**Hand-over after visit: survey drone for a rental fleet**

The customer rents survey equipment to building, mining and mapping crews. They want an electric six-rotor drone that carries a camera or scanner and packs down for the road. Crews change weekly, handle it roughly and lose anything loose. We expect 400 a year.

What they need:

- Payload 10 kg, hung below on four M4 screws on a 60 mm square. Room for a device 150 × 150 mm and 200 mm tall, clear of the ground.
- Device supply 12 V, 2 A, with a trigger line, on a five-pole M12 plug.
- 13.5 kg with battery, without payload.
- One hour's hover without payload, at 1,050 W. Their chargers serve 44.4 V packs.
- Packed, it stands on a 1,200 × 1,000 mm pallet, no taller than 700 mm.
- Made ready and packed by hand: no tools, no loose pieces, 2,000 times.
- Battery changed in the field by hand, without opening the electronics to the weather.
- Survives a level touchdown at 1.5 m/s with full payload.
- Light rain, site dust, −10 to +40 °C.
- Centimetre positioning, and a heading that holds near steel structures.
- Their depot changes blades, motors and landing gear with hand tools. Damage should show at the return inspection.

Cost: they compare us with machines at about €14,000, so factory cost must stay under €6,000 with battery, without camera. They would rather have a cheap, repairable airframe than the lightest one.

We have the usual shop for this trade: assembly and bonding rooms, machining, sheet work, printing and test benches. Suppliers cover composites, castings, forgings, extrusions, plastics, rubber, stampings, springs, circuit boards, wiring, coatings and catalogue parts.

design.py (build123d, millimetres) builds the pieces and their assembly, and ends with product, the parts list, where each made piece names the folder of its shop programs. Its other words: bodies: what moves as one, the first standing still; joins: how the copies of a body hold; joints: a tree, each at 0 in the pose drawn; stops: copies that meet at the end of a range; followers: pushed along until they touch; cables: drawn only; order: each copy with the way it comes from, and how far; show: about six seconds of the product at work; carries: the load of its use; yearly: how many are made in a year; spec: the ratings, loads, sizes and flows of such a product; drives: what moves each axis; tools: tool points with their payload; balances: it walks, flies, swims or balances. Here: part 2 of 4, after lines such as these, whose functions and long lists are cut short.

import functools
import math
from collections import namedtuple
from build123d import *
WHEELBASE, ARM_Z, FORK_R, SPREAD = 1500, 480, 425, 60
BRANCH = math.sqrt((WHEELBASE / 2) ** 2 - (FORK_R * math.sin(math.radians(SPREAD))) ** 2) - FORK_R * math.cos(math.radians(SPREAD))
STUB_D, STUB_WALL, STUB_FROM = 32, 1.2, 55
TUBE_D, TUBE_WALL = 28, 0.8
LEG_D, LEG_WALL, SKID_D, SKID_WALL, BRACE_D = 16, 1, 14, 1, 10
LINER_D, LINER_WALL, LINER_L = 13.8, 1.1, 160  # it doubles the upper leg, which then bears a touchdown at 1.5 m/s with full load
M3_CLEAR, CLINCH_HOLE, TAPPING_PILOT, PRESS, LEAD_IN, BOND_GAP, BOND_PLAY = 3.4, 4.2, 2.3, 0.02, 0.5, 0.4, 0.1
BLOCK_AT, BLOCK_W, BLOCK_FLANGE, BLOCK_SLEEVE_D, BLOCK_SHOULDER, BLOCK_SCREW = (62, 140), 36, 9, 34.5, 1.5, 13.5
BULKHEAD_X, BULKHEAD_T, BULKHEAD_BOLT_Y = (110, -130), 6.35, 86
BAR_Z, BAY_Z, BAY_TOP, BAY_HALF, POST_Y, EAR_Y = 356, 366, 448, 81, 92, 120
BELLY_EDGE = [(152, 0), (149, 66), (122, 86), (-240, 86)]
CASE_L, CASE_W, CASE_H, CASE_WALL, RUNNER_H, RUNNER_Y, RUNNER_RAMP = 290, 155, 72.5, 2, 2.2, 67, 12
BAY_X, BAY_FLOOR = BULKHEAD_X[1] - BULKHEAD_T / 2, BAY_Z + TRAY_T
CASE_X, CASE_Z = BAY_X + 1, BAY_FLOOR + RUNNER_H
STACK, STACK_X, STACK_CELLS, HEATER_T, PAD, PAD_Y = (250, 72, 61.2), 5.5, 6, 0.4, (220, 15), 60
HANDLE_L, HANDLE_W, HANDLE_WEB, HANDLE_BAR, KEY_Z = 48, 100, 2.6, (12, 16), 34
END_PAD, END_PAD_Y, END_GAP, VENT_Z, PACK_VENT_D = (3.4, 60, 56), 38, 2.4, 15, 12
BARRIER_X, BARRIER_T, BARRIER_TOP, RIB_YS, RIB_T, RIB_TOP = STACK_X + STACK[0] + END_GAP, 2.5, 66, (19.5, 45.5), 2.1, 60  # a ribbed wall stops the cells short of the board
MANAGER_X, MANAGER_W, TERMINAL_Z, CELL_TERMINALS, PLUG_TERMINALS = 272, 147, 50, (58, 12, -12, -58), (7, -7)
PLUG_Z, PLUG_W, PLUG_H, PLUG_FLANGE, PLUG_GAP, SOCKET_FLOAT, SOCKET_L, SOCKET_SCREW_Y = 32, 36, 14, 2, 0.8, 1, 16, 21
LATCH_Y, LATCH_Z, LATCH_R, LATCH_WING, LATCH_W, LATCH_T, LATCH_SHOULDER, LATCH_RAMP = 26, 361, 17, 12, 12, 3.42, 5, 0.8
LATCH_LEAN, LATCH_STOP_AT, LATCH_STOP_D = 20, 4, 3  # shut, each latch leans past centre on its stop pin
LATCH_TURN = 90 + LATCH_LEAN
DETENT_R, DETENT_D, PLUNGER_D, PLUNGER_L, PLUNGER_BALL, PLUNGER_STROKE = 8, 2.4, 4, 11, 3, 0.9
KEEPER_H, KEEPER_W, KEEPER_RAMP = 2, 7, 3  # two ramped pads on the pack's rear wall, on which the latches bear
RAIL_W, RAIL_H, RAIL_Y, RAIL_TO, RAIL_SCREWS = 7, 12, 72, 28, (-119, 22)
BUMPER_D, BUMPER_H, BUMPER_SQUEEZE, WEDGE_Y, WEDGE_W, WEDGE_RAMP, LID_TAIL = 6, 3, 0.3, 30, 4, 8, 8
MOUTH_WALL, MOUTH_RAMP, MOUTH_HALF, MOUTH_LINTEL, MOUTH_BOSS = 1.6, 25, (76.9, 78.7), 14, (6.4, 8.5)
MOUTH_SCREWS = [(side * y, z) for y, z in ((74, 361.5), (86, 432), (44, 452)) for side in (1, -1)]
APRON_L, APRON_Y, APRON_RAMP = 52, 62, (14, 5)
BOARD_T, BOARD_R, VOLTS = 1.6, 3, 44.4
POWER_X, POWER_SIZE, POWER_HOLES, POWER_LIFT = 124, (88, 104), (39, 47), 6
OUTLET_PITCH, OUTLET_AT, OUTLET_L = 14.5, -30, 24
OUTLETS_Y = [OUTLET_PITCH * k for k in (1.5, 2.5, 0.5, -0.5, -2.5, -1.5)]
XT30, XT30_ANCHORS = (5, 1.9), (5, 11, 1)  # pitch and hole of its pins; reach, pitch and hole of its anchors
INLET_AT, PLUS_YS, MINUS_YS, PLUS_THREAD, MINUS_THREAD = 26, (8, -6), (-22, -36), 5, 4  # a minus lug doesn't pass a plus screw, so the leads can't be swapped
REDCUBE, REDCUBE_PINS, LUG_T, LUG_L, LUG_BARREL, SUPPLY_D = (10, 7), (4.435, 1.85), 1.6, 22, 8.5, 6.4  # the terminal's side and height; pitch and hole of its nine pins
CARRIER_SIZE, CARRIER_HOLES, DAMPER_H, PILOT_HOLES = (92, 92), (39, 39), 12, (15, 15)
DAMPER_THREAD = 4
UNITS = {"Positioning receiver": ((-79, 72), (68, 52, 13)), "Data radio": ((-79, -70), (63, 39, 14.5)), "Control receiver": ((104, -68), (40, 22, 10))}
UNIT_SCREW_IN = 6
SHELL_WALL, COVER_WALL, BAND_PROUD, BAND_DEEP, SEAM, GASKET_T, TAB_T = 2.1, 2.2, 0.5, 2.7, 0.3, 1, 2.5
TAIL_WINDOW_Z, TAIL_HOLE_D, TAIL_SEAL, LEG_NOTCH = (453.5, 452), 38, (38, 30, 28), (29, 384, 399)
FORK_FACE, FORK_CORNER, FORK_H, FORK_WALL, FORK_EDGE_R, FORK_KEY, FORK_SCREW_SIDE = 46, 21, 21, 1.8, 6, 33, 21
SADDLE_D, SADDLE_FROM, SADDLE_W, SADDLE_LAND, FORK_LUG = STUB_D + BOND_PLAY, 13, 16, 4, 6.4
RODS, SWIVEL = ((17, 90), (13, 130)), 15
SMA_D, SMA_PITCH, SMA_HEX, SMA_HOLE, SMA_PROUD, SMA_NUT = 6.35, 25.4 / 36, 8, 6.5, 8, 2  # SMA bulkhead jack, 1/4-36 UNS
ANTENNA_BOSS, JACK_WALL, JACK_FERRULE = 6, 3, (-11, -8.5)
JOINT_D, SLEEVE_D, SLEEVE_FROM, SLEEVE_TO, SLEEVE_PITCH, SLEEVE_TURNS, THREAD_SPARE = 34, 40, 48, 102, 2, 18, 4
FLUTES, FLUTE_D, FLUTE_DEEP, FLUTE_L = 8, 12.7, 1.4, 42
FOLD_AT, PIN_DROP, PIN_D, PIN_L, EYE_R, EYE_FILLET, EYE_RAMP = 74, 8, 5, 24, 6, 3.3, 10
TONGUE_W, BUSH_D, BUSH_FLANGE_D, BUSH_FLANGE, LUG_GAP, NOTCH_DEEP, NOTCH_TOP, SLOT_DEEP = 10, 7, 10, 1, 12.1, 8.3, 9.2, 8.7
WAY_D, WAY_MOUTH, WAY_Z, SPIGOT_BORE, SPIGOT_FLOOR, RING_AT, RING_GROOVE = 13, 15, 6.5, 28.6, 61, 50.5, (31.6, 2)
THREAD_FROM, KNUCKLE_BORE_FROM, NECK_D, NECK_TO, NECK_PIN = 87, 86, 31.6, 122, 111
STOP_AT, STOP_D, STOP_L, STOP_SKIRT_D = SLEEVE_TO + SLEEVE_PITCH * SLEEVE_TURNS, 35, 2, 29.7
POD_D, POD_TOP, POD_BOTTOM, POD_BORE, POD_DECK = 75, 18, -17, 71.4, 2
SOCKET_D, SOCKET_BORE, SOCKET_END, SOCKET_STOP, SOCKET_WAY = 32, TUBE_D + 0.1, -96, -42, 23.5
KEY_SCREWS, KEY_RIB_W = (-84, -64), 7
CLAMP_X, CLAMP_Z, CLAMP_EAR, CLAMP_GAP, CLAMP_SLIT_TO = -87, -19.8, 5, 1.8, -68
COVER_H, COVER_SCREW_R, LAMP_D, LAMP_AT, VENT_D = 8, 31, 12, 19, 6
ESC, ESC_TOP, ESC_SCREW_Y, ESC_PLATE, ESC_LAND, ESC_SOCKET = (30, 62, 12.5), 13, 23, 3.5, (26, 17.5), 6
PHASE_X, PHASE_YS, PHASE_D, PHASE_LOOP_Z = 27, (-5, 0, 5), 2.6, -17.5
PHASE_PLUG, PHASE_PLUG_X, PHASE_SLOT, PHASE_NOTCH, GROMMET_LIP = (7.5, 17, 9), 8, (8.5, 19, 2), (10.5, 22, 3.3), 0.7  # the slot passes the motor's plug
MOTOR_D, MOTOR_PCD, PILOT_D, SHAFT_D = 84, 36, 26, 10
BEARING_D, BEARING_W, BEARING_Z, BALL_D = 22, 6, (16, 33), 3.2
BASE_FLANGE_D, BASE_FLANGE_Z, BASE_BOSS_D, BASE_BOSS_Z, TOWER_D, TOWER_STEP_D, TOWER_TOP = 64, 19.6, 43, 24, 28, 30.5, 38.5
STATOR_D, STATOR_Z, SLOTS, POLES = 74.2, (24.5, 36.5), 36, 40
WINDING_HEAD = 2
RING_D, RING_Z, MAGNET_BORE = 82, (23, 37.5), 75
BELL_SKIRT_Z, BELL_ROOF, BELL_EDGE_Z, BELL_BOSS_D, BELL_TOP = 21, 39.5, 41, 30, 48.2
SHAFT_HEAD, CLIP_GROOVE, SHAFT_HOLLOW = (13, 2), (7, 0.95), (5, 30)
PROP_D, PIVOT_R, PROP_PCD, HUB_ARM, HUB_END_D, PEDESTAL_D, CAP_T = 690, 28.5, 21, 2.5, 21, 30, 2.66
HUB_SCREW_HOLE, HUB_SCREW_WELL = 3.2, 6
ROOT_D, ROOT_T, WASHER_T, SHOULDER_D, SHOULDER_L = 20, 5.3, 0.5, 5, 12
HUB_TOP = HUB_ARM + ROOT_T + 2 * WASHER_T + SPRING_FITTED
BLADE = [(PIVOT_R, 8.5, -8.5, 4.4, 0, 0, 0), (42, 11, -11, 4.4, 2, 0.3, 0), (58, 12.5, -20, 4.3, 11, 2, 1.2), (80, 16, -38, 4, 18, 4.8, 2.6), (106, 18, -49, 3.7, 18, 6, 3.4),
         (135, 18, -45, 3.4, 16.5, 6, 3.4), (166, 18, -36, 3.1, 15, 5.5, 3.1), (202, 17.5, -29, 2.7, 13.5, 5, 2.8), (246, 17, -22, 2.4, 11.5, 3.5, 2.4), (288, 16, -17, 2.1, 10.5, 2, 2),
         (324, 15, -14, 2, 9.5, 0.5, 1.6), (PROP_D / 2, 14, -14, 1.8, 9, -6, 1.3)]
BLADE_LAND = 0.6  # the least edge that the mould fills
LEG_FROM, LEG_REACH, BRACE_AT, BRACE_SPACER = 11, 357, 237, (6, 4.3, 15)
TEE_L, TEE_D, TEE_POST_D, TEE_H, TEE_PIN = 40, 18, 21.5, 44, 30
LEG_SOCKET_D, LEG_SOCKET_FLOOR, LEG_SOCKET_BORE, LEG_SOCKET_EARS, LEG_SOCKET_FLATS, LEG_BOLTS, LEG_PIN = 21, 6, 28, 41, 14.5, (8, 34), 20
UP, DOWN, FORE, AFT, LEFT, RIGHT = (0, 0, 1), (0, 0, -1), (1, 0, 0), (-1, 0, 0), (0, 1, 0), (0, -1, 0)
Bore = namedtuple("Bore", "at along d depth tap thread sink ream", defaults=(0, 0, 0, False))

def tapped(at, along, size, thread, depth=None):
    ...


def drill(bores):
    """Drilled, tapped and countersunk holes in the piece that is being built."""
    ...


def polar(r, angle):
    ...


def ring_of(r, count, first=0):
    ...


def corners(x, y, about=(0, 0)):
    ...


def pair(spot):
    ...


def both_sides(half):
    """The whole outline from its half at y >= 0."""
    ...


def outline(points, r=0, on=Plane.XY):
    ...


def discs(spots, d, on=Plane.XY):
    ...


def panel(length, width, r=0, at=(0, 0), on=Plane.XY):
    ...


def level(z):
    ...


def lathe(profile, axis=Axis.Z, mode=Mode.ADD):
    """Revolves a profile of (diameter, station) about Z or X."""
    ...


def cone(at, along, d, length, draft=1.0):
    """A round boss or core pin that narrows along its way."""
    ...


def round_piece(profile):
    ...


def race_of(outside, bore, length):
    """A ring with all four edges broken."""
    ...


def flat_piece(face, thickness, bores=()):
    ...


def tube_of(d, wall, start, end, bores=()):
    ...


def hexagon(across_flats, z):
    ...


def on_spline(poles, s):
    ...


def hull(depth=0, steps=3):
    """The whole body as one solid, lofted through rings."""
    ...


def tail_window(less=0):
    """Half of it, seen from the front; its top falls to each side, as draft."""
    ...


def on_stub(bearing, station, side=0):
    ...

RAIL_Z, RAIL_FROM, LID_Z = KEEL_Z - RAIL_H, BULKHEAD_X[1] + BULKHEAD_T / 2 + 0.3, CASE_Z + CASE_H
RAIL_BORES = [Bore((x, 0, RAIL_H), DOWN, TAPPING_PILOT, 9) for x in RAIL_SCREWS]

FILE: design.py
def make_bay_rail():
    """It keeps the pack's nose down while the pack is drawn out."""
    return flat_piece(panel(RAIL_TO - RAIL_FROM, RAIL_W, at=((RAIL_TO + RAIL_FROM) / 2, 0)), RAIL_H, RAIL_BORES)


def mirrored(half):
    return half + [(-y, z) for y, z in half[::-1] if y]


def throat_half(z):
    """The throat's sides lean with the case's draft."""
    low, high = MOUTH_HALF
    return low + (high - low) * (z - BAY_FLOOR) / (RAIL_Z - BAY_FLOOR)


def funnel(more, less):
    """From the throat it flares aft, and runs on as a duct through the tail's window."""
    bay = Plane.YZ.offset(BAY_X)
    with BuildPart() as body:
        extrude(outline(mirrored([(throat_half(z) + more, z + more) for z in (330, RAIL_Z)]), on=bay), -100, taper=-MOUTH_RAMP)
        extrude(outline(mirrored(tail_window(less)), on=bay), -100, mode=Mode.INTERSECT)
    return body.part


def make_bay_mouth():
    """It leads the pack in, and walls the bay off from the hull."""
    bay, half, (ramp, drop) = Plane.YZ.offset(BAY_X), BELLY_EDGE[-1][1] - SEAM, APRON_RAMP
    foot, top = BAR_Z + 2, TAIL_WINDOW_Z[1] - 1
    with BuildPart() as mouth:
        add(funnel(2, SEAM))
        extrude(panel(2 * half, top - foot, at=(0, (top + foot) / 2), on=bay), -MOUTH_WALL)
        extrude(panel(2 * half, top - RAIL_Z, at=(0, (top + RAIL_Z) / 2), on=bay), -MOUTH_LINTEL)  # the lid's tail bears under it
        add(hull(), mode=Mode.INTERSECT)
        split(bisect_by=level(BAY_FLOOR - 2), keep=Keep.TOP)
        add(funnel(0, SEAM + MOUTH_WALL), mode=Mode.SUBTRACT)
        for y in (WEDGE_Y, -WEDGE_Y):  # the lid's front wedges pass here
            extrude(panel(WEDGE_W + 3, 3, at=(y, RAIL_Z), on=bay), -5, mode=Mode.SUBTRACT)
        for side in (1, -1):
            with BuildPart():
                section = [(APRON_Y, BAY_FLOOR - 2), (half - 4, foot), (half, foot), (half, BAY_FLOOR + 8), (half - MOUTH_WALL, BAY_FLOOR + 8), (half - MOUTH_WALL, BAY_FLOOR), (APRON_Y, BAY_FLOOR)]
                extrude(outline([(side * y, z) for y, z in section][::side], on=bay), -APRON_L)
                end = BAY_X - APRON_L
                slope = outline([(end, BAY_FLOOR - drop), (end + ramp, BAY_FLOOR), (end, BAY_FLOOR)], on=Plane.XZ)
                extrude(slope, half - MOUTH_WALL, both=True, mode=Mode.SUBTRACT)
        extrude(discs(MOUTH_SCREWS, MOUTH_BOSS[0], bay), -MOUTH_BOSS[1])
        extrude(discs(MOUTH_SCREWS, TAPPING_PILOT, bay), 1 - MOUTH_BOSS[1], mode=Mode.SUBTRACT)
    return mouth.part


def make_bumper():
    return round_piece([(0, 0), (BUMPER_D, 0), (BUMPER_D, 1), (BUMPER_D - 1.4, BUMPER_H - 0.8), (BUMPER_D / 2, BUMPER_H), (0, BUMPER_H)])


def keepers(inset):
    """The two pads for the latches, so far inside the case's skin; they run its full height, and so leave the mould."""
    crest, reach = inset - KEEPER_H, KEEPER_W / 2 + KEEPER_RAMP * (KEEPER_H + 1)
    with BuildPart() as pads:
        for side in (1, -1):
            y = side * (LATCH_Y + polar(LATCH_R, 90 - LATCH_LEAN)[0])
            plan = [(inset + 6, y - reach), (inset + 6, y + reach), (inset + 1, y + reach), (crest, y + KEEPER_W / 2), (crest, y - KEEPER_W / 2), (inset + 1, y - reach)]
            extrude(outline(plan, on=level(CASE_H)), inset - CASE_H, taper=1)
    return pads.solids()


def case_outside():
    bar_w, bar_h = HANDLE_BAR
    with BuildPart() as case:
        for y in (HANDLE_W / 2, -HANDLE_W / 2):
            extrude(panel(HANDLE_L + 2.5, HANDLE_WEB, at=(1.25 - HANDLE_L / 2, y), on=level(CASE_H)), 6 - CASE_H, taper=0.5)
        extrude(outline([(2, 4), (bar_w - HANDLE_L, CASE_H - bar_h - 1), (-HANDLE_L - 1, CASE_H - bar_h - 1), (-HANDLE_L - 1, 4)], on=Plane.XZ), CASE_W, both=True, mode=Mode.SUBTRACT)
        with BuildPart() as bar:
            extrude(panel(bar_w, HANDLE_W, at=(bar_w / 2 - HANDLE_L + 1, 0), on=level(CASE_H)), -bar_h, taper=1)
            fillet(bar.edges().group_by(Axis.Z)[0].filter_by(Axis.Y), 4)
        extrude(panel(CASE_L, CASE_W, 5, (CASE_L / 2, 0), level(CASE_H)), -CASE_H, taper=1)
        add(keepers(0))
        for y in (RUNNER_Y, 0, -RUNNER_Y):
            extrude(outline([(4, 0), (5, -RUNNER_H), (CASE_L - 4 - RUNNER_RAMP, -RUNNER_H), (CASE_L - 4, 0)], on=Plane.XZ.offset(-y)), 1.4, both=True)
    return case.part


def case_window():
    with BuildPart() as window:
        extrude(panel(PLUG_W + 0.4, PLUG_H + 0.4, 2, (0, PLUG_Z), Plane.YZ.offset(CASE_L + 2)), -6, taper=1)
    return window.part


def board_ribs():
    """A pair of ribs that take the top edge of the management board."""
    with BuildPart() as ribs:
        for side in (1, -1):
            extrude(panel(1.3, 120, 0.5, (MANAGER_X + side * (BOARD_T / 2 + 0.8), 0)), -3, taper=1)
    return ribs.solids()


def barrier():
    """The wall ahead of the cells; its ribs run on to the front wall, and hold the board in slots by bare lanes."""
    floor, slot = level(CASE_WALL), BOARD_T / 2 + 0.1
    with BuildPart() as wall:
        extrude(panel(BARRIER_T, CASE_W, at=(BARRIER_X + BARRIER_T / 2, 0), on=floor), BARRIER_TOP - CASE_WALL, taper=0.5)
        for start, end in ((BARRIER_X + 1, MANAGER_X - slot), (MANAGER_X + slot, CASE_L)):
            for spot in (spot for y in RIB_YS for spot in pair(((start + end) / 2, y))):
                extrude(panel(end - start, RIB_T, at=spot, on=floor), RIB_TOP - CASE_WALL, taper=0.5)
    return wall.solids()


def case_rooms():
    bar_w, bar_h = HANDLE_BAR
    with BuildPart() as room:
        extrude(panel(CASE_L - 2 * CASE_WALL, CASE_W - 2 * CASE_WALL, 3, (CASE_L / 2, 0), level(CASE_H)), CASE_WALL - CASE_H, taper=1)
        fillet(room.edges().group_by(Axis.Z)[0], 0.8)
        add(keepers(CASE_WALL))
        add(barrier(), mode=Mode.SUBTRACT)
    with BuildPart() as bar:
        extrude(panel(bar_w - 2 * CASE_WALL, HANDLE_W - HANDLE_WEB, 1, (bar_w / 2 - HANDLE_L + 1, 0), level(CASE_H)), CASE_WALL - bar_h, taper=1)
        fillet(bar.edges().group_by(Axis.Z)[0], 0.7)
    return [room.part, bar.part]


CASE_BORES = [Bore((-1, 0, z), FORE, d, CASE_WALL + 3) for z, d in ((KEY_Z, 3), (VENT_Z, PACK_VENT_D))]


def make_battery_case():
    with BuildPart() as case:
        add(case_outside())
        add([*case_rooms(), case_window()], mode=Mode.SUBTRACT)
        drill(CASE_BORES)
    return case.part


def make_battery_lid():
    """Its front wedges squeeze four bumpers in the front bulkhead; its tail seats in the mouth's flare."""
    flare, seat, tail = math.tan(math.radians(MOUTH_RAMP)), BULKHEAD_X[0] - CASE_X, BAY_X - CASE_X
    wedge = lambda low, high: [(seat - 2 * WEDGE_W, low), (seat + WEDGE_W + WEDGE_RAMP, low), (seat + WEDGE_W, high), (seat - WEDGE_W, high)]
    side = lambda x: (x, throat_half(LID_Z) - 0.1 + (tail - x) * flare)
    roof = lambda x: (x, RAIL_Z - LID_Z + (tail - x) * flare)
    with BuildPart() as lid:
        extrude(panel(CASE_L, CASE_W, 5, (CASE_L / 2, 0)), CASE_WALL)
        extrude(outline(both_sides([(tail + 7, CASE_W / 2 - 1), side(tail + 3), side(-LID_TAIL)])), CASE_WALL)
        for way in (1, -1):
            extrude(outline([(x, way * y) for x, y in wedge(CASE_W / 2, BAY_HALF - BUMPER_H + BUMPER_SQUEEZE)][::way]), CASE_WALL)
            extrude(outline(wedge(CASE_WALL, BAY_TOP - BUMPER_H + BUMPER_SQUEEZE - LID_Z), on=Plane.XZ.offset(way * WEDGE_Y)), WEDGE_W / 2, both=True)
        extrude(outline([(tail - 3.4, CASE_WALL), (tail - 1.4, CASE_WALL), roof(tail - 1.5), roof(tail - 3.3)], on=Plane.XZ), CASE_W / 2, both=True)
        extrude(outline([(CASE_L - 4, CASE_WALL), (CASE_L, 1), (CASE_L, CASE_WALL)], on=Plane.XZ), CASE_W, both=True, mode=Mode.SUBTRACT)
        extrude(panel(CASE_L - 4.4, CASE_W - 4.4, 3, (CASE_L / 2, 0)), -2.5, taper=3)  # the locating lip
        extrude(panel(CASE_L - 7.8, CASE_W - 7.8, 1.5, (CASE_L / 2, 0), level(-2.5)), 2.5, taper=3, mode=Mode.SUBTRACT)
        add(board_ribs())
    return lid.part


def make_power_key():
    with BuildPart() as key:
        extrude(panel(44, 16, 3), 0.6)
        extrude(discs([(-13, 0)], 10), 1.2)
        with Locations((8, 0, 0.6)), GridLocations(5.5, 1, 4, 1):  # the charge gauge
            Box(4, 3, 0.4)
    return key.part


def make_cell_stack():
    length, width, height = STACK
    with BuildPart() as stack:
        with BuildSketch(Plane.YZ):
            with Locations(*((0, height * (k + 0.5) / STACK_CELLS) for k in range(STACK_CELLS))):
                RectangleRounded(width, height / STACK_CELLS, 2)
        extrude(amount=length)
    return stack.part


def make_management_board():
    """Its screw terminals stand some way below the top edge, where a driver reaches them before the lid goes on."""
    foot = TERMINAL_Z - CASE_WALL
    with BuildPart() as board:
        extrude(panel(BOARD_T, MANAGER_W), CASE_H - CASE_WALL - 0.2)
        with Locations(Plane.YZ.offset(BOARD_T / 2)), Locations((0, 12)), GridLocations(13, 1, 9, 1):
            Box(10, 11, 2.4, align=(Align.CENTER, Align.CENTER, Align.MIN))
        for way, ys in ((-1, CELL_TERMINALS), (1, PLUG_TERMINALS)):
            for y in ys:
                extrude(panel(8, 10, at=(way * (4 + BOARD_T / 2), y), on=level(foot)), 5)
                extrude(discs([(way * (4 + BOARD_T / 2), y)], 7, level(foot + 5)), 2.5)
    return board.part


def make_battery_plug():
    with BuildPart() as plug:
        extrude(panel(PLUG_W, PLUG_H, 2, on=Plane.YZ), -8)
        extrude(panel(PLUG_W + 8, PLUG_H + 8, 3, on=Plane.YZ.offset(-0.4)), PLUG_FLANGE + 0.4)
        extrude(panel(28, 10, 3, on=Plane.YZ.offset(PLUG_FLANGE)), 10)
        chamfer(plug.edges().group_by(Axis.X)[-1], 1.5)
    return plug.part


def make_battery_socket():
    with BuildPart() as socket:
        extrude(panel(2 * SOCKET_SCREW_Y + 8, 20, 3, on=Plane.YZ), -SOCKET_L)
        extrude(panel(28 + 2 * SOCKET_FLOAT, 10 + 2 * SOCKET_FLOAT, 4, on=Plane.YZ.offset(-SOCKET_L)), 10.5, mode=Mode.SUBTRACT)
        extrude(discs([(y, 0) for y in (SOCKET_SCREW_Y, -SOCKET_SCREW_Y)], 3, Plane.YZ), -8, mode=Mode.SUBTRACT)
    return socket.part


def latch_face():
    """The tip holds the pack; the wing keeps the plunger's ball covered, and meets the stop pin when the latch is open."""
    stop = math.degrees(math.atan2((LATCH_W + LATCH_STOP_D) / 2, LATCH_STOP_AT))
    with BuildSketch() as face:
        Polygon((0, 0), polar(LATCH_WING, 90 + 2 * stop + LATCH_TURN), (0, LATCH_R), align=None)
        offset(amount=LATCH_W / 2)
    return face.sketch


LATCH_BORES = [Bore((0, 0, LATCH_T), DOWN, 5.1, LATCH_T + 1), *(Bore((*polar(DETENT_R, 90 - turn), LATCH_T), DOWN, DETENT_D, LATCH_T + 1) for turn in (0, LATCH_TURN))]
BALL_DROP = math.sqrt(PLUNGER_BALL ** 2 - DETENT_D ** 2) / 2  # how far under the latch the ball's centre lies in a detent


def make_latch():
    """Both faces are ramped, so that it serves left and right."""
    with BuildPart() as latch:
        extrude(latch_face(), LATCH_T)
        chamfer(latch.edges().filter_by(Axis.Z, reverse=True), LATCH_RAMP)
        drill(LATCH_BORES)
    return latch.part


def make_plunger():
    return round_piece([(0, -PLUNGER_L), (PLUNGER_D - 0.6, -PLUNGER_L), (PLUNGER_D, 0.5 - PLUNGER_L), (PLUNGER_D, 0), (PLUNGER_BALL + 0.06, 0), (PLUNGER_BALL + 0.06, -PLUNGER_BALL), (0, -PLUNGER_BALL)])


def make_plunger_ball():
    with BuildPart() as ball:
        Sphere(PLUNGER_BALL / 2)
    return ball.part


# ================================================================ boards and avionics
OUTLET_PINS = [(OUTLET_AT - 2, y + side * XT30[0] / 2) for y in OUTLETS_Y for side in (1, -1)]
OUTLET_ANCHORS = [(OUTLET_AT - 2 - XT30_ANCHORS[0], y + side * XT30_ANCHORS[1] / 2) for y in OUTLETS_Y for side in (1, -1)]
INLET_PINS = [(INLET_AT + i * REDCUBE_PINS[0], y + j * REDCUBE_PINS[0]) for y in PLUS_YS + MINUS_YS for i in (-1, 0, 1) for j in (-1, 0, 1)]


def board_of(size, screws, *pins):
    with BuildPart() as board:
        extrude(panel(*size, BOARD_R), BOARD_T)
        for spots, d in ((screws, 3.2), *pins):
            extrude(discs(spots, d), BOARD_T, mode=Mode.SUBTRACT)
    return board.part


def make_power_board():
    return board_of(POWER_SIZE, corners(*POWER_HOLES), (OUTLET_PINS, XT30[1]), (OUTLET_ANCHORS, XT30_ANCHORS[2]), (INLET_PINS, REDCUBE_PINS[1]))


def make_carrier_board():
    return board_of(CARRIER_SIZE, corners(*CARRIER_HOLES) + corners(*PILOT_HOLES))


def plug_pair(length, width, height):
    """A keyed plug in its socket, lying on the board, with the leads toward +x; both as one body"""
    keyed = [(-width / 2, 0), (width / 2 - height / 3, 0), (width / 2, height / 3), (width / 2, height * 2 / 3), (width / 2 - height / 3, height), (-width / 2, height)]
    with BuildPart() as plug:
        extrude(outline(keyed, on=Plane.YZ), length, dir=FORE)
        with Locations((length * 0.8, 0, height)), GridLocations(length / 12, 1, 3, 1):
            Box(length / 24, width / 2, 0.8, mode=Mode.SUBTRACT)
    return plug.part


def make_terminal(size):  # without its pins
    side, height = REDCUBE
    with BuildPart() as terminal:
        extrude(panel(side, side), height)
        extrude(discs([(0, 0)], size), height, mode=Mode.SUBTRACT)
    return terminal.part


def make_lug(size):
    with BuildPart() as lug:
        extrude(panel(LUG_L - 6, REDCUBE[0], 3, (LUG_L / 2 - 8, 0)), LUG_T)
        extrude(discs([(0, LUG_BARREL / 2 - 0.5)], LUG_BARREL, Plane.YZ.offset(LUG_L)), 7.5 - LUG_L)
        extrude(discs([(0, 0)], size + 0.3), LUG_T, mode=Mode.SUBTRACT)
    return lug.part


def make_autopilot():  # with the carrier board's socket inside its outline
    with BuildPart() as pilot:
        extrude(panel(44, 44), 18)
        chamfer(pilot.edges().filter_by(Axis.Z), 4)
        chamfer(pilot.edges().group_by(Axis.Z)[-1], 1)
        extrude(discs(corners(*PILOT_HOLES), 3), 6, mode=Mode.SUBTRACT)
    return pilot.part


def make_unit(name):
    length, width, height = UNITS[name][1]
    with BuildPart() as unit:
        extrude(panel(length, width, 3), height)
        with Locations((0, 0, height)), GridLocations(1, 4, 1, int(width / 4) - 2):
            Box(length - 24, 2, 3, mode=Mode.SUBTRACT)
        extrude(discs([(way * (length / 2 - UNIT_SCREW_IN), 0) for way in (1, -1)], 3), 6, mode=Mode.SUBTRACT)
    return unit.part


def make_damper():
    with BuildPart() as damper:
        lathe([(0, DAMPER_THREAD), (3, DAMPER_THREAD), (3, 0), (8, 0), (8, 2), (5.5, DAMPER_H / 2), (8, DAMPER_H - 2), (8, DAMPER_H), (3, DAMPER_H), (3, DAMPER_H - DAMPER_THREAD), (0, DAMPER_H - DAMPER_THREAD)])
    return damper.part


# ================================================================ stubs and forks
STUB_BORES = [Bore((x, 0, STUB_D / 2), DOWN, 4.1, STUB_D + 1) for x in (BLOCK_AT[0], FORK_R - FORK_KEY)]
STUB_TO = FORK_R - SADDLE_FROM


def make_stub():
    return tube_of(STUB_D, STUB_WALL, STUB_FROM, STUB_TO, STUB_BORES)


FORK_WAYS = (180, SPREAD, -SPREAD)
KEY_SPOTS, FORK_SCREW_SPOTS = [polar(FORK_KEY, way) for way in FORK_WAYS], [on_stub(way, FORK_KEY, FORK_SCREW_SIDE) for way in FORK_WAYS]
FORK_BORES = [*(tapped((*spot, FORK_H), DOWN, 4, FORK_H - STUB_D / 2 + 1.5) for spot in KEY_SPOTS), *(Bore((*spot, FORK_H), DOWN, M3_CLEAR, FORK_H + 1) for spot in FORK_SCREW_SPOTS),
              *(tapped((x, -y, 0), UP, 3, 10) for x, y in FORK_SCREW_SPOTS), Bore((0, 0, FORK_H), DOWN, SMA_HOLE, JACK_WALL + 1)]


def fork_plan(r, land=0, wall=0):
    """So far inside the three faces that take a tube, and inside the three between them."""
    web = FORK_CORNER + (land / 2 - wall) / math.sin(math.radians(SPREAD))
    return outline([on_stub(way, FORK_FACE - land, side) for way in (-SPREAD, SPREAD, 180) for side in (-web, web)], r)


@functools.cache
def fork_outside():
    with BuildPart() as block:
        extrude(fork_plan(4), FORK_H, taper=1.1)
        fillet(block.edges().group_by(Axis.Z)[-1], FORK_EDGE_R / 2)
    return block.part


def fork_casting(stock=0):
    """Two of these, one upside down, are screwed face to face and bonded round the stub and both spigots. The inside is."""
    with BuildPart() as room:
        extrude(fork_plan(2, SADDLE_LAND, FORK_WALL), FORK_H - FORK_WALL, taper=2.2)
        for way in FORK_WAYS:
            extrude(panel(FORK_FACE - SADDLE_FROM, SADDLE_W, 1.5, ((FORK_FACE + SADDLE_FROM) / 2, 0), level(12).rotated((0, 0, way))), FORK_H - 12, taper=-3.5, mode=Mode.SUBTRACT)
            for side in (1, -1):
                lug = Plane((*on_stub(way, FORK_KEY, side * FORK_SCREW_SIDE), 0), polar(1, way + side * SPREAD), UP)
                extrude(panel(2 * FORK_LUG, FORK_LUG, 3, (FORK_LUG / 2, 0), lug), FORK_H, taper=-1.2, mode=Mode.SUBTRACT)
        add(cone((0, 0, FORK_H - ANTENNA_BOSS), UP, 16, ANTENNA_BOSS, -3), mode=Mode.SUBTRACT)
        fillet(room.edges().group_by(Axis.Z)[-1], 0.9)
        extrude(hexagon(SMA_HEX + 0.2, FORK_H - JACK_WALL), -ANTENNA_BOSS, taper=-2)  # it keeps the antenna's jack from turning
    with BuildPart() as half:
        add(fork_outside())
        add(room.part, mode=Mode.SUBTRACT)
        bore = SADDLE_D - 2 * stock
        seat = round_piece([(0, 10), (bore, 10), (bore, FORK_FACE - 0.8 - stock), (SADDLE_D + 3.6, FORK_FACE + 1), (0, FORK_FACE + 1)])
        add([Plane((0, 0, 0), DOWN, polar(1, way)) * seat for way in FORK_WAYS], mode=Mode.SUBTRACT)
    return half.part


def make_fork_half():
    with BuildPart() as half:
        add(fork_casting())
        drill(FORK_BORES)
    return half.part


def make_antenna_jack():
    """An angled jack on the end of the coax."""
    reach, drop = JACK_FERRULE
    with BuildPart() as jack:
        lathe([(0, -JACK_WALL), (SMA_D, -JACK_WALL), (SMA_D, SMA_PROUD - 0.4), (SMA_D - 0.8, SMA_PROUD), (0, SMA_PROUD)])
        extrude(hexagon(SMA_HEX, -JACK_WALL), -SMA_NUT)
        extrude(panel(6, 6, 1, on=level(-JACK_WALL)), JACK_WALL + drop - 3)
        extrude(discs([(0, drop)], 3.5, Plane.YZ), reach)
    return jack.part


def antenna_of(profile):
    """Its foot covers the jack's nut and seats on the fork."""
    room = SMA_NUT + 0.5
    return round_piece([(0, SMA_PROUD + 0.6), (SMA_D, SMA_PROUD + 0.6), (SMA_D, room), (SMA_HEX + 2, room), (SMA_HEX + 2, 0), *profile, (0, profile[-1][1])])


def make_blanking_plug():
    return round_piece([(0, -JACK_WALL - 2), (SMA_HOLE - 1, -JACK_WALL - 2), (SMA_HOLE + 0.8, -JACK_WALL), (SMA_HOLE + 0.2, -JACK_WALL), (SMA_HOLE + 0.2, 0), (12, 0), (12, 1), (10, 2), (0, 2)])


GUARD_Z, GUARD_BORE, GUARD_D, GUARD_T = 26, 29.1, 82, 3.04


def make_positioning_antenna():
    return antenna_of([(33, 0), (33, 7), (31, 9), (32, 11), (32, GUARD_Z), (29, GUARD_Z), (29, 35), (27.5, 37.2), (24, 38)])


def make_rod_antenna(d, length):
    return antenna_of([(d + 8, 0), (d + 8, 6), (d + 1, 20), (d, length - 6), (d - 3, length - 1.5), (d - 9, length)])


def make_swivel_antenna(d, length):
    with BuildPart() as antenna:
        add(antenna_of([(d + 3, 0), (d + 3, 4), (d - 1, 4), (d - 1, 17)]))
        extrude(discs([(0, 11)], d - 4, Plane.YZ.offset(SWIVEL)), SMA_D / 2 + 0.5 - SWIVEL)
        add(round_piece([(0, 4.5), (d + 1, 4.5), (d + 1, 24), (d, length - 6), (d - 3, length - 1.5), (d - 9, length), (0, length)]).moved(Pos(SWIVEL, 0, 0)))
    return antenna.part


def guard_face():
    with BuildSketch() as face:
        Circle(GUARD_D / 2)
        Circle(GUARD_D / 2 - 2.5, mode=Mode.SUBTRACT)
        Circle(GUARD_BORE / 2 + 4)
        with PolarLocations(GUARD_D / 2 - 13, 4, 5):
            Rectangle(23, 3)
        Circle(GUARD_BORE / 2, mode=Mode.SUBTRACT)
    return face.sketch


def make_antenna_ring():
    return flat_piece(guard_face(), GUARD_T)


# ================================================================ the fold
SPIGOT_OUTSIDE = [(STUB_D - 2 * LEAD_IN, SADDLE_FROM), (STUB_D, SADDLE_FROM + LEAD_IN), (STUB_D, FORK_FACE), (SLEEVE_D - 1, FORK_FACE), (SLEEVE_D - 1, SLEEVE_FROM),
                  (JOINT_D - 0.05, SLEEVE_FROM), (JOINT_D - 0.05, FOLD_AT + EYE_R)]
SPIGOT_INSIDE = [(SPIGOT_BORE, SADDLE_FROM), (SPIGOT_BORE, SPIGOT_FLOOR)]
SPIGOT_BORES = [Bore((FORK_KEY, 0, STUB_D / 2), DOWN, 4.1, STUB_D + 1)]
SPIGOT_WAYS = [Bore((FOLD_AT + EYE_R, 0, WAY_Z), AFT, d, depth) for d, depth in ((WAY_D, FOLD_AT + EYE_R - SPIGOT_FLOOR + 1), (WAY_MOUTH, EYE_R))]  # the wider drill's point chamfers the leads' way
KNUCKLE_OUTSIDE = [(JOINT_D - 0.05, FOLD_AT - EYE_R), (JOINT_D - 0.05, SLEEVE_TO - 1.2), (NECK_D, SLEEVE_TO), (NECK_D, NECK_TO - 0.4), (NECK_D - 0.8, NECK_TO)]
KNUCKLE_INSIDE = [(TUBE_D + 0.7, NECK_TO), (TUBE_D + 0.1, NECK_TO - 0.3), (TUBE_D + 0.1, KNUCKLE_BORE_FROM)]
NECK_BORES = [Bore((NECK_PIN, NECK_D / 2, 0), RIGHT, 4 - PRESS, NECK_D + 1, ream=True)]
KNUCKLE_MOUTH = Bore((FOLD_AT - EYE_R, 0, WAY_Z), FORE, WAY_MOUTH, EYE_R + SLOT_DEEP)  # its point chamfers the edge that the folded leads lie on
TUBE_FROM, TUBE_TO = KNUCKLE_BORE_FROM + BOND_GAP, BRANCH + SOCKET_STOP
TUBE_BORES = [Bore((NECK_PIN, TUBE_D / 2, 0), RIGHT, 4.1, TUBE_D + 1), *(Bore((BRANCH + x, 0, TUBE_D / 2), DOWN, 3.1, 3) for x in KEY_SCREWS)]

def eye_edge(way):
    """A half of the fold, seen along the pin: a ramp, the eye that stands out the given way, and the butt face above it."""
    drop = JOINT_D / 2 - PIN_DROP + 0.1
    foot = math.degrees(math.atan2(-drop, -EYE_RAMP) + math.acos(EYE_R / math.hypot(EYE_RAMP, drop)))
    neck = math.degrees(math.acos(EYE_FILLET / (EYE_R + EYE_FILLET)))
    high = (EYE_R + EYE_FILLET) * math.sin(math.radians(neck))
    at = lambda u, v: (FOLD_AT + way * u, v - PIN_DROP)
    with BuildLine(Plane.XZ) as edge:
        Line(at(-EYE_RAMP, -drop), at(*polar(EYE_R, foot)))
        ThreePointArc(at(*polar(EYE_R, foot)), at(EYE_R, 0), at(*polar(EYE_R, neck)))
        RadiusArc(at(*polar(EYE_R, neck)), at(0, high), way * EYE_FILLET)
        Line(at(0, high), at(0, SLEEVE_D / 2 + PIN_DROP + 1))
    return edge.wire()


def notch_edge():
    """The room for one of the knuckle's lugs, beside the tongue."""
    wall, roof = FOLD_AT - NOTCH_DEEP, NOTCH_TOP - PIN_DROP
    with BuildLine(Plane.XZ) as edge:
        FilletPolyline((wall, -SLEEVE_D / 2), (wall, roof), (FOLD_AT + EYE_R + 1, roof), radius=EYE_FILLET)
    return edge.wire()


def closed_to(edge, x):
    """The face between such an edge and the station x."""
    low, high = sorted((edge @ 0, edge @ 1), key=lambda p: p.Z)
    return Face(Wire([*edge.edges(), *Wire.make_polygon([low, (x, 0, low.Z - 1), (x, 0, high.Z), high], close=False).edges()]))


def make_spigot():
    with BuildPart() as spigot:
        lathe([*SPIGOT_OUTSIDE, (0, FOLD_AT + EYE_R), (0, SPIGOT_INSIDE[-1][1]), *SPIGOT_INSIDE[::-1]], Axis.X)
        d, width = RING_GROOVE
        lathe([(d, RING_AT - width / 2), (JOINT_D, RING_AT - width / 2), (JOINT_D, RING_AT + width / 2), (d, RING_AT + width / 2)], Axis.X, Mode.SUBTRACT)
        extrude(closed_to(eye_edge(1), FOLD_AT + 20), SLEEVE_D, both=True, mode=Mode.SUBTRACT)
        for side in (1, -1):
            extrude(closed_to(notch_edge(), FOLD_AT + 20).moved(Location((0, side * TONGUE_W / 2, 0))), JOINT_D, dir=(0, side, 0), mode=Mode.SUBTRACT)
            add(Solid.make_cone(BUSH_D / 2 + LEAD_IN, 0, BUSH_D / 2 + LEAD_IN, Plane((FOLD_AT, side * TONGUE_W / 2, -PIN_DROP), z_dir=(0, -side, 0))), mode=Mode.SUBTRACT)
        extrude(discs([(FOLD_AT, -PIN_DROP)], BUSH_D, Plane.XZ), TONGUE_W, both=True, mode=Mode.SUBTRACT)
        drill(SPIGOT_BORES + SPIGOT_WAYS)
    return spigot.part


def make_knuckle():
    with BuildPart() as knuckle:
        lathe([(0, FOLD_AT - EYE_R), *KNUCKLE_OUTSIDE, *KNUCKLE_INSIDE, (0, KNUCKLE_BORE_FROM)], Axis.X)
        extrude(closed_to(eye_edge(-1), FOLD_AT - 20), SLEEVE_D, both=True, mode=Mode.SUBTRACT)
        extrude(panel(LUG_GAP, JOINT_D, at=(0, WAY_Z - JOINT_D / 2), on=Plane.YZ.offset(FOLD_AT + SLOT_DEEP)), -20, mode=Mode.SUBTRACT)
        extrude(discs([(0, WAY_Z)], WAY_D, Plane.YZ.offset(FOLD_AT - EYE_R)), 30, mode=Mode.SUBTRACT)
        extrude(discs([(FOLD_AT, -PIN_DROP)], PIN_D - PRESS, Plane.XZ), JOINT_D, both=True, mode=Mode.SUBTRACT)
        drill([KNUCKLE_MOUTH, *NECK_BORES])
    return knuckle.part


def make_bush():  # as pressed in
    return round_piece([(PIN_D + 0.04, BUSH_FLANGE), (BUSH_FLANGE_D - 2 * LEAD_IN, BUSH_FLANGE), (BUSH_FLANGE_D, BUSH_FLANGE - LEAD_IN), (BUSH_FLANGE_D, 0), (BUSH_D + 1.5 * PRESS, 0), (BUSH_D + 1.5 * PRESS, -4), (PIN_D + 0.04, -4)])


SLEEVE_OUTSIDE = [(SLEEVE_D - 2, SLEEVE_FROM), (SLEEVE_D, SLEEVE_FROM + 1), (SLEEVE_D, SLEEVE_TO - 2.5), (SLEEVE_D - 3, SLEEVE_TO)]
SLEEVE_INSIDE = [(JOINT_D + 0.8, SLEEVE_FROM), (JOINT_D, SLEEVE_FROM + 0.8), (JOINT_D, SLEEVE_TO)]
FLUTE_SPOTS = ring_of((SLEEVE_D + FLUTE_D) / 2 - FLUTE_DEEP, FLUTES, 180 / FLUTES)


def make_lock_sleeve():
    with BuildPart() as sleeve:
        lathe([*SLEEVE_OUTSIDE, *SLEEVE_INSIDE[::-1]], Axis.X)
        extrude(discs(FLUTE_SPOTS, FLUTE_D, Plane.YZ.offset(SLEEVE_TO)), -FLUTE_L, mode=Mode.SUBTRACT)
    return sleeve.part


STOP_OUTSIDE = [(STOP_SKIRT_D, NECK_TO), (STOP_SKIRT_D, STOP_AT), (STOP_D, STOP_AT), (STOP_D, STOP_AT + STOP_L)]
STOP_INSIDE = [(TUBE_D + 0.7, NECK_TO), (TUBE_D + BOND_PLAY, NECK_TO + 0.3), (TUBE_D + BOND_PLAY, STOP_AT + STOP_L)]


def make_sleeve_stop():
    """It keeps the opened sleeve on the knuckle, in line with its thread."""
    with BuildPart() as stop:
        lathe([*STOP_OUTSIDE, *STOP_INSIDE[::-1]], Axis.X)
    return stop.part


def make_branch_tube():
    return tube_of(TUBE_D, TUBE_WALL, TUBE_FROM, TUBE_TO, TUBE_BORES)


# ================================================================ motor mount and pod
MOTOR_SPOTS, COVER_SPOTS = ring_of(MOTOR_PCD / 2, 4, 45), ring_of(COVER_SCREW_R, 4, 45)
ESC_SPOTS, PHASE_SPOTS = pair((0, ESC_SCREW_Y)), [(PHASE_X, y) for y in PHASE_YS]
CLAMP_SIDE = CLAMP_GAP / 2 + CLAMP_EAR
MOUNT_BORES = [*(Bore((*spot, POD_TOP), DOWN, 4.5, POD_DECK + 1) for spot in MOTOR_SPOTS),
               *(tapped((*spot, POD_TOP), DOWN, 3, POD_TOP - ESC_TOP + 1) for spot in ESC_SPOTS),
               *(tapped((x, 0, POD_TOP), DOWN, 3, POD_TOP - TUBE_D / 2 + 1.2) for x in KEY_SCREWS),
               *(tapped((*spot, POD_BOTTOM), UP, 3, 8) for spot in COVER_SPOTS),
               Bore((CLAMP_X, CLAMP_SIDE, CLAMP_Z), RIGHT, M3_CLEAR, CLAMP_EAR, sink=6.9), tapped((CLAMP_X, -CLAMP_SIDE, CLAMP_Z), LEFT, 3, CLAMP_EAR + 0.7, CLAMP_EAR + 0.9)]


@functools.cache
def mount_outside():
    with BuildPart() as mount:
        add([cone((0, 0, 0), UP, POD_D, POD_TOP), cone((0, 0, 0), DOWN, POD_D, -POD_BOTTOM)])
        lathe([(0, SOCKET_END), (SOCKET_D - 1.6, SOCKET_END), (SOCKET_D, SOCKET_END + 1.5), (SOCKET_D, -30), (0, -30)], Axis.X)
        extrude(panel(62, KEY_RIB_W, 3, (SOCKET_END + 36, 0), level(POD_TOP)), -3, taper=-4)
        extrude(panel(14, 2 * CLAMP_SIDE - 0.4, 1.5, (CLAMP_X, 0), level(CLAMP_Z - 5)), 11, taper=-1.5)
    return mount.part


def mount_room():
    with BuildPart() as room:
        add(cone((0, 0, POD_BOTTOM), UP, POD_BORE, POD_TOP - POD_DECK - POD_BOTTOM, 1.1))
        fillet(room.edges().filter_by(GeomType.CIRCLE).sort_by(Axis.Z)[-1], 1.5)
        for k in range(len(COVER_SPOTS)):
            extrude(panel(12, 5.6, 2.7, (COVER_SCREW_R + 3.2, 0), level(POD_BOTTOM).rotated((0, 0, 45 + 90 * k))), POD_TOP - POD_BOTTOM, taper=-0.8, mode=Mode.SUBTRACT)
        for spot in pair((0, ESC_LAND[1] + 11)):  # two lands take the speed controller's heat, through thermal paste
            extrude(panel(ESC_LAND[0], 22, 3, spot, level(ESC_TOP)), POD_TOP - ESC_TOP, taper=-3, mode=Mode.SUBTRACT)
    return room.part


def mount_slit():
    with BuildPart() as slit:
        extrude(panel(CLAMP_SLIT_TO - SOCKET_END + 6, CLAMP_GAP, 0.8, ((CLAMP_SLIT_TO + SOCKET_END - 6) / 2, 0), level(-12)), -16, taper=-3)
    return slit.part


def socket_way():
    return cone((SOCKET_STOP - 1, 0, 0), FORE, SOCKET_WAY, 12, 2)


def phase_face(more, z):
    width, length, r = PHASE_SLOT
    return panel(width + 2 * more, length + 2 * more, r + more, (PHASE_X, 0), level(z))


def phase_slot():
    with BuildPart() as slot:
        extrude(phase_face(0, POD_TOP - POD_DECK), POD_DECK, taper=-3)
    return slot.part


def make_motor_mount():
    with BuildPart() as mount:
        add(mount_outside())
        add([mount_room(), mount_slit(), socket_way(), phase_slot()], mode=Mode.SUBTRACT)
        extrude(discs([(0, 0)], SOCKET_BORE, Plane.YZ.offset(SOCKET_STOP)), SOCKET_END - SOCKET_STOP, mode=Mode.SUBTRACT)
        lathe([(0, SOCKET_END), (SOCKET_BORE + 2 * LEAD_IN, SOCKET_END), (SOCKET_BORE, SOCKET_END + LEAD_IN), (0, SOCKET_END + LEAD_IN)], Axis.X, Mode.SUBTRACT)
        lathe([(0, POD_TOP), (PILOT_D + 2 * LEAD_IN, POD_TOP), (PILOT_D, POD_TOP - LEAD_IN), (PILOT_D, POD_TOP - POD_DECK), (0, POD_TOP - POD_DECK)], mode=Mode.SUBTRACT)
        drill(MOUNT_BORES)
    return mount.part


POD_COVER_OUTSIDE = [(0, 0), (POD_D - 0.6, 0), (POD_D - 0.8, -3), (POD_D - 7, 1.5 - COVER_H), (POD_D - 18, -COVER_H), (0, -COVER_H)]


def pod_cover_room():
    with BuildPart() as room:
        lathe([(0, 0), (POD_D - 4.2, 0), (POD_D - 4.4, -2.2), (POD_D - 9, 3.1 - COVER_H), (POD_D - 19, 1.8 - COVER_H), (0, 1.8 - COVER_H)])
        add([cone((*spot, 0), DOWN, 10.4, COVER_H, -2) for spot in COVER_SPOTS], mode=Mode.SUBTRACT)
    return room.part


def pod_cover_openings():
    wells = [cone((*spot, -2), DOWN, 6.2, COVER_H, -2).fuse(cone((*spot, -3), UP, 3.5, 4)) for spot in COVER_SPOTS]
    return [*wells, cone((-LAMP_AT, 0, 3 - COVER_H), DOWN, LAMP_D, 4, -0.5), cone((0, 0, 3 - COVER_H), DOWN, VENT_D, 4, -0.5)]


def make_pod_cover():
    with BuildPart() as cover:
        lathe(POD_COVER_OUTSIDE)
        add([pod_cover_room(), *pod_cover_openings()], mode=Mode.SUBTRACT)
    return cover.part


def panel_fitting(d, inside, outside):
    """A lamp, vent or antenna that is bonded into the pod's cover."""
    return round_piece([(0, inside), (d - 0.1, inside), (d - 0.1, 0), *outside, (0, outside[-1][1])])


def make_phase_grommet():
    """Each bore is slit to the side, so that it goes round the leads of a motor that has its plug on."""
    under = POD_TOP - POD_DECK
    with BuildPart() as grommet:
        extrude(phase_face(0.2, under), POD_DECK)
        extrude(phase_face(GROMMET_LIP, under), -1.2)
        extrude(phase_face(GROMMET_LIP, POD_TOP), 1.2, taper=35)
        extrude(discs(PHASE_SPOTS, PHASE_D + 0.1, level(under)), 10, both=True, mode=Mode.SUBTRACT)
        for x, y in PHASE_SPOTS:
            extrude(panel(PHASE_SLOT[0], 0.1, at=(x + PHASE_SLOT[0] / 2, y), on=level(under)), 10, both=True, mode=Mode.SUBTRACT)
    return grommet.part


def make_speed_controller():
    width, length, height = ESC
    with BuildPart() as controller:
        extrude(panel(width, length, 6), -ESC_PLATE)
        extrude(panel(width, 2 * ESC_LAND[1], 2, on=level(-ESC_PLATE)), ESC_PLATE - height + 2)
        with Locations((PHASE_PLUG_X, 0, 2 - height)), GridLocations(6, 26, 2, 2):  # transistors
            Box(5, 6, 2)
        for x in (-10, -2):  # capacitors
            extrude(discs([(x, -height)], 7.8, Plane.XZ), 12, both=True)
        # Keyed sockets with their plugs: supply and signal face the branch, the three phases the pod's mouth
        extrude(outline([(-6.5, -10.5), (6.5, -10.5), (6.5, -5), (4.5, -3), (-6.5, -3)], on=Plane.YZ.offset(-width / 2)), -ESC_SOCKET)
        x, y = (size / 2 for size in PHASE_PLUG[:2])
        keyed = [(PHASE_PLUG_X + u, v) for u, v in ((-x, -y), (x, -y), (x, y - 2), (x - 2, y), (-x, y))]
        extrude(outline(keyed, on=level(2 - height)), -PHASE_PLUG[2])
        extrude(discs(ESC_SPOTS, 3.2), -ESC_PLATE, mode=Mode.SUBTRACT)
    return controller.part


# ================================================================ motor
BASE_TOP_SIDE = [(BASE_FLANGE_D, POD_TOP), (BASE_FLANGE_D, BASE_FLANGE_Z), (BASE_BOSS_D, BASE_FLANGE_Z), (BASE_BOSS_D, BASE_BOSS_Z), (TOWER_STEP_D, BASE_BOSS_Z),
                 (TOWER_STEP_D, STATOR_Z[0]), (TOWER_D - 0.04, STATOR_Z[0]), (TOWER_D - 0.04, TOWER_TOP - 0.5), (TOWER_D - 1, TOWER_TOP)]
BASE_UNDERSIDE = [(PILOT_D - 0.7, BEARING_Z[0]), (PILOT_D - 0.06, BEARING_Z[0] + 0.3), (PILOT_D - 0.06, POD_TOP)]
BASE_BORE, SEAT_D = 19.5, BEARING_D - PRESS / 2
BASE_UPPER_SEAT = [(BEARING_D + 0.6, TOWER_TOP), (SEAT_D, TOWER_TOP - 0.3), (SEAT_D, BEARING_Z[1]), (BASE_BORE, BEARING_Z[1])]
BASE_LOWER_SEAT = [(BEARING_D + 0.6, BEARING_Z[0]), (SEAT_D, BEARING_Z[0] + 0.3), (SEAT_D, BEARING_Z[0] + BEARING_W), (BASE_BORE, BEARING_Z[0] + BEARING_W)]
BASE_BORES = [tapped((*spot, POD_TOP), UP, 4, BASE_BOSS_Z - POD_TOP + 1.5, BASE_BOSS_Z - POD_TOP + 1.8) for spot in MOTOR_SPOTS]


def base_notch():
    """The leads are laid in from the flange's rim."""
    width, length, r = PHASE_NOTCH
    inner, outer = PHASE_X - width / 2, BASE_FLANGE_D / 2 + 4
    with BuildLine() as edge:
        FilletPolyline((outer, length / 2), (inner, length / 2), (inner, -length / 2), (outer, -length / 2), radius=r)
    return edge.wire()


def make_motor_base():
    with BuildPart() as base:
        lathe([*BASE_UNDERSIDE, *BASE_TOP_SIDE, *BASE_UPPER_SEAT, *BASE_LOWER_SEAT[::-1]])
        extrude(Face(base_notch().close()).moved(Pos(0, 0, POD_TOP)), BASE_FLANGE_Z - POD_TOP, dir=UP, mode=Mode.SUBTRACT)
        drill(BASE_BORES)
    return base.part


def make_bearing_ring(outer):  # the balls, which run in the inner ring's groove, are a ridge on the outer ring
    mid, track = BEARING_W / 2, (BEARING_D + SHAFT_D) / 2 - BALL_D
    with BuildPart() as ring:
        add(race_of(BEARING_D, 14.2, BEARING_W) if outer else race_of(13.8, SHAFT_D, BEARING_W))
        lathe([(track, mid), (track + BALL_D, mid - BALL_D / 2), (track + BALL_D, mid + BALL_D / 2)], mode=Mode.ADD if outer else Mode.SUBTRACT)
    return ring.part


def make_stator():
    low, high = STATOR_Z
    with BuildPart() as stator:
        lathe([(TOWER_D, low + LEAD_IN), (TOWER_D + 2 * LEAD_IN, low), (52, low), (52, high), (TOWER_D, high)])
        with BuildSketch(level(low)):
            with PolarLocations((STATOR_D + 50) / 4 - 0.1, SLOTS):
                Rectangle((STATOR_D - 50) / 2, 4.4)
        extrude(amount=high - low)
        lathe([(51, low - WINDING_HEAD), (STATOR_D - 5, low - WINDING_HEAD), (STATOR_D - 4, low + 1), (STATOR_D - 4, high - 1), (STATOR_D - 5, high + WINDING_HEAD), (51, high + WINDING_HEAD)])
    return stator.part


def make_magnet_ring():
    with BuildPart() as ring:
        lathe([(RING_D - 3, RING_Z[0]), (RING_D - 0.04, RING_Z[0]), (RING_D - 0.04, RING_Z[1] - 0.4), (RING_D - 0.84, RING_Z[1]), (RING_D - 3, RING_Z[1])])
        with BuildSketch(level(STATOR_Z[0] - 0.5)):
            with PolarLocations(MAGNET_BORE / 2 + 1.1, POLES):
                Rectangle(2.2, 4.8)
        extrude(amount=STATOR_Z[1] - STATOR_Z[0] + 1)
    return ring.part


BELL_OUTSIDE = [(MOTOR_D, BELL_SKIRT_Z), (MOTOR_D, BELL_EDGE_Z - 2), (MOTOR_D - 4, BELL_EDGE_Z), (BELL_BOSS_D, BELL_EDGE_Z + 0.6), (BELL_BOSS_D, BELL_TOP - 0.4), (BELL_BOSS_D - 0.8, BELL_TOP)]
BELL_INSIDE = [(RING_D + 0.6, BELL_SKIRT_Z), (RING_D, BELL_SKIRT_Z + 0.5), (RING_D, RING_Z[1]), (RING_D - 3, RING_Z[1]), (RING_D - 6, BELL_ROOF), (SHAFT_D, BELL_ROOF)]
PROP_SPOTS = ring_of(PROP_PCD / 2, 4)
BELL_BORES = [tapped((*spot, BELL_TOP), DOWN, 3, BELL_TOP - BELL_ROOF + 1) for spot in PROP_SPOTS]


def make_bell():
    with BuildPart() as bell:
        lathe([*BELL_OUTSIDE, (SHAFT_D + 2 * LEAD_IN, BELL_TOP), (SHAFT_D, BELL_TOP - LEAD_IN), *BELL_INSIDE[::-1]])
        drill(BELL_BORES)
    return bell.part


SHAFT_END, JOURNAL_D, SHAFT_PRESS = BEARING_Z[0] - 2.2, SHAFT_D - 0.01, SHAFT_D + 0.03  # g5: it slides in both inner rings, so that the wave washer preloads them
SHAFT_OUTSIDE = [(SHAFT_D - 0.8, SHAFT_END), (JOURNAL_D, SHAFT_END + 0.4), (JOURNAL_D, BELL_ROOF - 0.4), (SHAFT_PRESS, BELL_ROOF), (SHAFT_PRESS, BELL_TOP),
                 (SHAFT_HEAD[0] - 0.04, BELL_TOP), (SHAFT_HEAD[0] - 0.04, BELL_TOP + SHAFT_HEAD[1] - 0.4), (SHAFT_HEAD[0] - 0.8, BELL_TOP + SHAFT_HEAD[1])]


def make_motor_shaft():
    groove_d, groove_w = CLIP_GROOVE
    with BuildPart() as shaft:
        lathe([(0, SHAFT_END), *SHAFT_OUTSIDE, (0, SHAFT_OUTSIDE[-1][1])])
        lathe([(groove_d, BEARING_Z[0]), (groove_d, BEARING_Z[0] - groove_w), (SHAFT_D + 1, BEARING_Z[0] - groove_w), (SHAFT_D + 1, BEARING_Z[0])], mode=Mode.SUBTRACT)
        drill([Bore((0, 0, SHAFT_END), UP, *SHAFT_HOLLOW)])
    return shaft.part


# ================================================================ propeller
PIVOT_SPOTS, HUB_SEAT = [(PIVOT_R, 0), (-PIVOT_R, 0)], 6


def hub_face():
    with BuildSketch() as face:
        SlotCenterToCenter(2 * PIVOT_R, HUB_END_D)
        Circle(PEDESTAL_D / 2)
        fillet(face.vertices().filter_by(lambda v: abs(v.X) < PIVOT_R - 1 and abs(v.Y) > 1), 10)
    return face.sketch


def make_hub():
    with BuildPart() as hub:
        extrude(hub_face(), HUB_ARM)
        extrude(discs([(0, 0)], PEDESTAL_D), HUB_TOP)
        extrude(discs([(0, 0)], SHAFT_HEAD[0]), HUB_TOP, mode=Mode.SUBTRACT)
        extrude(discs(PIVOT_SPOTS, SHOULDER_D), HUB_ARM, mode=Mode.SUBTRACT)
        extrude(discs(PROP_SPOTS[::2], HUB_SCREW_HOLE), HUB_TOP, mode=Mode.SUBTRACT)
        with Locations(level(HUB_TOP)), Locations(*PROP_SPOTS[1::2]):
            CounterBoreHole(HUB_SCREW_HOLE / 2, HUB_SCREW_WELL / 2, HUB_TOP - HUB_SEAT)
    return hub.part


CAP_BORES = [Bore((*spot, CAP_T), DOWN, SHOULDER_D, CAP_T + 1, ream=True) for spot in PIVOT_SPOTS]


def cap_face():
    with BuildSketch() as face:
        Rectangle(2 * PIVOT_R, 15)
        add(discs(PIVOT_SPOTS, HUB_END_D))
        fillet(face.vertices().filter_by(lambda v: abs(v.X) < PIVOT_R - 1 and abs(v.Y) > 1), 10)
        add(discs(PROP_SPOTS[::2], M3_CLEAR), mode=Mode.SUBTRACT)  # two hub screws hold the cap down, the others stand beside it
        SlotOverall(SHAFT_HEAD[0] - 1, 6.4, mode=Mode.SUBTRACT)
    return face.sketch


def make_hub_cap():
    return flat_piece(cap_face(), CAP_T, CAP_BORES)


def blade_sections(steps=2):
    """The poles of the mean line, and the thickness, at even steps along a blade that turns anticlockwise; the origin is its pivot."""
    columns = [[Vector(r - PIVOT_R, lead, rise) for r, lead, _, _, _, rise, _ in BLADE],
               [Vector(r - PIVOT_R, trail, rise - (lead - trail) * math.tan(math.radians(pitch))) for r, lead, trail, _, pitch, rise, _ in BLADE],
               [row[3] for row in BLADE], [row[6] for row in BLADE]]
    rows = ([on_spline(poles, k / steps) for poles in columns] for k in range((len(BLADE) - 1) * steps + 1))
    return [([lead, *(lead + (trail - lead) * share + Vector(UP) * camber * 4 / 3 for share in (0.15, 0.6)), trail], thickness) for lead, trail, thickness, camber in rows]


def aerofoil(mean_line, thickness):
    """A cambered section with a round nose and a fine trailing edge."""
    lead, fore, aft, trail = mean_line
    spine = [lead, lead, (fore + aft) / 2, (aft * 3 + trail) / 4, trail]
    halves = [Vector(UP) * (BLADE_LAND / 2 + (thickness - BLADE_LAND) * share) for share in (0, 0.6, 0.7, 0.3, 0)]
    top, bottom = [p + h for p, h in zip(spine, halves)], [p - h for p, h in zip(spine, halves)][::-1]
    return Wire([Edge.make_bezier(*top), Edge.make_line(top[-1], bottom[0]), Edge.make_bezier(*bottom), Edge.make_line(bottom[-1], top[0])])


@functools.cache
def blade_outside():
    return Solid.make_loft([aerofoil(*section) for section in blade_sections()]).fuse(Solid.make_cylinder(ROOT_D / 2, ROOT_T, level(-ROOT_T / 2)))


def make_anticlockwise_blade():
    with BuildPart() as blade:
        add(blade_outside())
        extrude(discs([(0, 0)], SHOULDER_D + 0.2), ROOT_T, both=True, mode=Mode.SUBTRACT)
    return blade.part


def make_clockwise_blade():
    with BuildPart() as blade:
        mirror(make_anticlockwise_blade(), Plane.XZ)
    return blade.part


# ================================================================ landing gear
LEG_TO = LEG_REACH - LEG_SOCKET_FLOOR - BOND_GAP
LEG_BORES = [Bore((BRACE_AT, LEG_D / 2, 0), RIGHT, BRACE_SPACER[0] + 0.1, 3), Bore((BRACE_AT, -LEG_D / 2, 0), LEFT, 4.2, 3),
             Bore((LEG_REACH - LEG_PIN, LEG_D / 2, 0), RIGHT, 3.1, LEG_D + 1), Bore((TEE_PIN, 0, LEG_D / 2), DOWN, 3.1, LEG_D + 1)]
LINER_BORES = [Bore((x, LINER_D / 2, 0), RIGHT, d, LINER_D + 1) for x, d in ((BRACE_AT, BRACE_SPACER[0] + 0.2), (LEG_REACH - LEG_PIN, 3.1))]
BRACE_SPAN = BULKHEAD_X[0] - BULKHEAD_X[1]
BRACE_HALF = BRACE_SPAN / 2 - math.sqrt(LEG_D ** 2 - BRACE_D ** 2) / 2 - 0.3
SPACER_SEAT = BRACE_SPAN / 2 - math.sqrt((LEG_D / 2 - LEG_WALL) ** 2 - (BRACE_SPACER[0] / 2) ** 2)  # it bears inside the leg's inner wall
BRACE_BORES = [tapped((way * BRACE_HALF, 0, 0), (-way, 0, 0), 4, 13) for way in (1, -1)]
TEE_BORES = [Bore((0, TEE_POST_D / 2, TEE_PIN), RIGHT, 3.1, TEE_POST_D + 1)]
SOCKET_BOTTOM = -LEG_SOCKET_FLOOR - LEG_SOCKET_BORE
LEG_SOCKET_OUTSIDE = [(LEG_SOCKET_D - 1.6, SOCKET_BOTTOM), (LEG_SOCKET_D, SOCKET_BOTTOM + 1.5), (LEG_SOCKET_D, LEG_SOCKET_EARS - 1), (LEG_SOCKET_D - 2, LEG_SOCKET_EARS)]
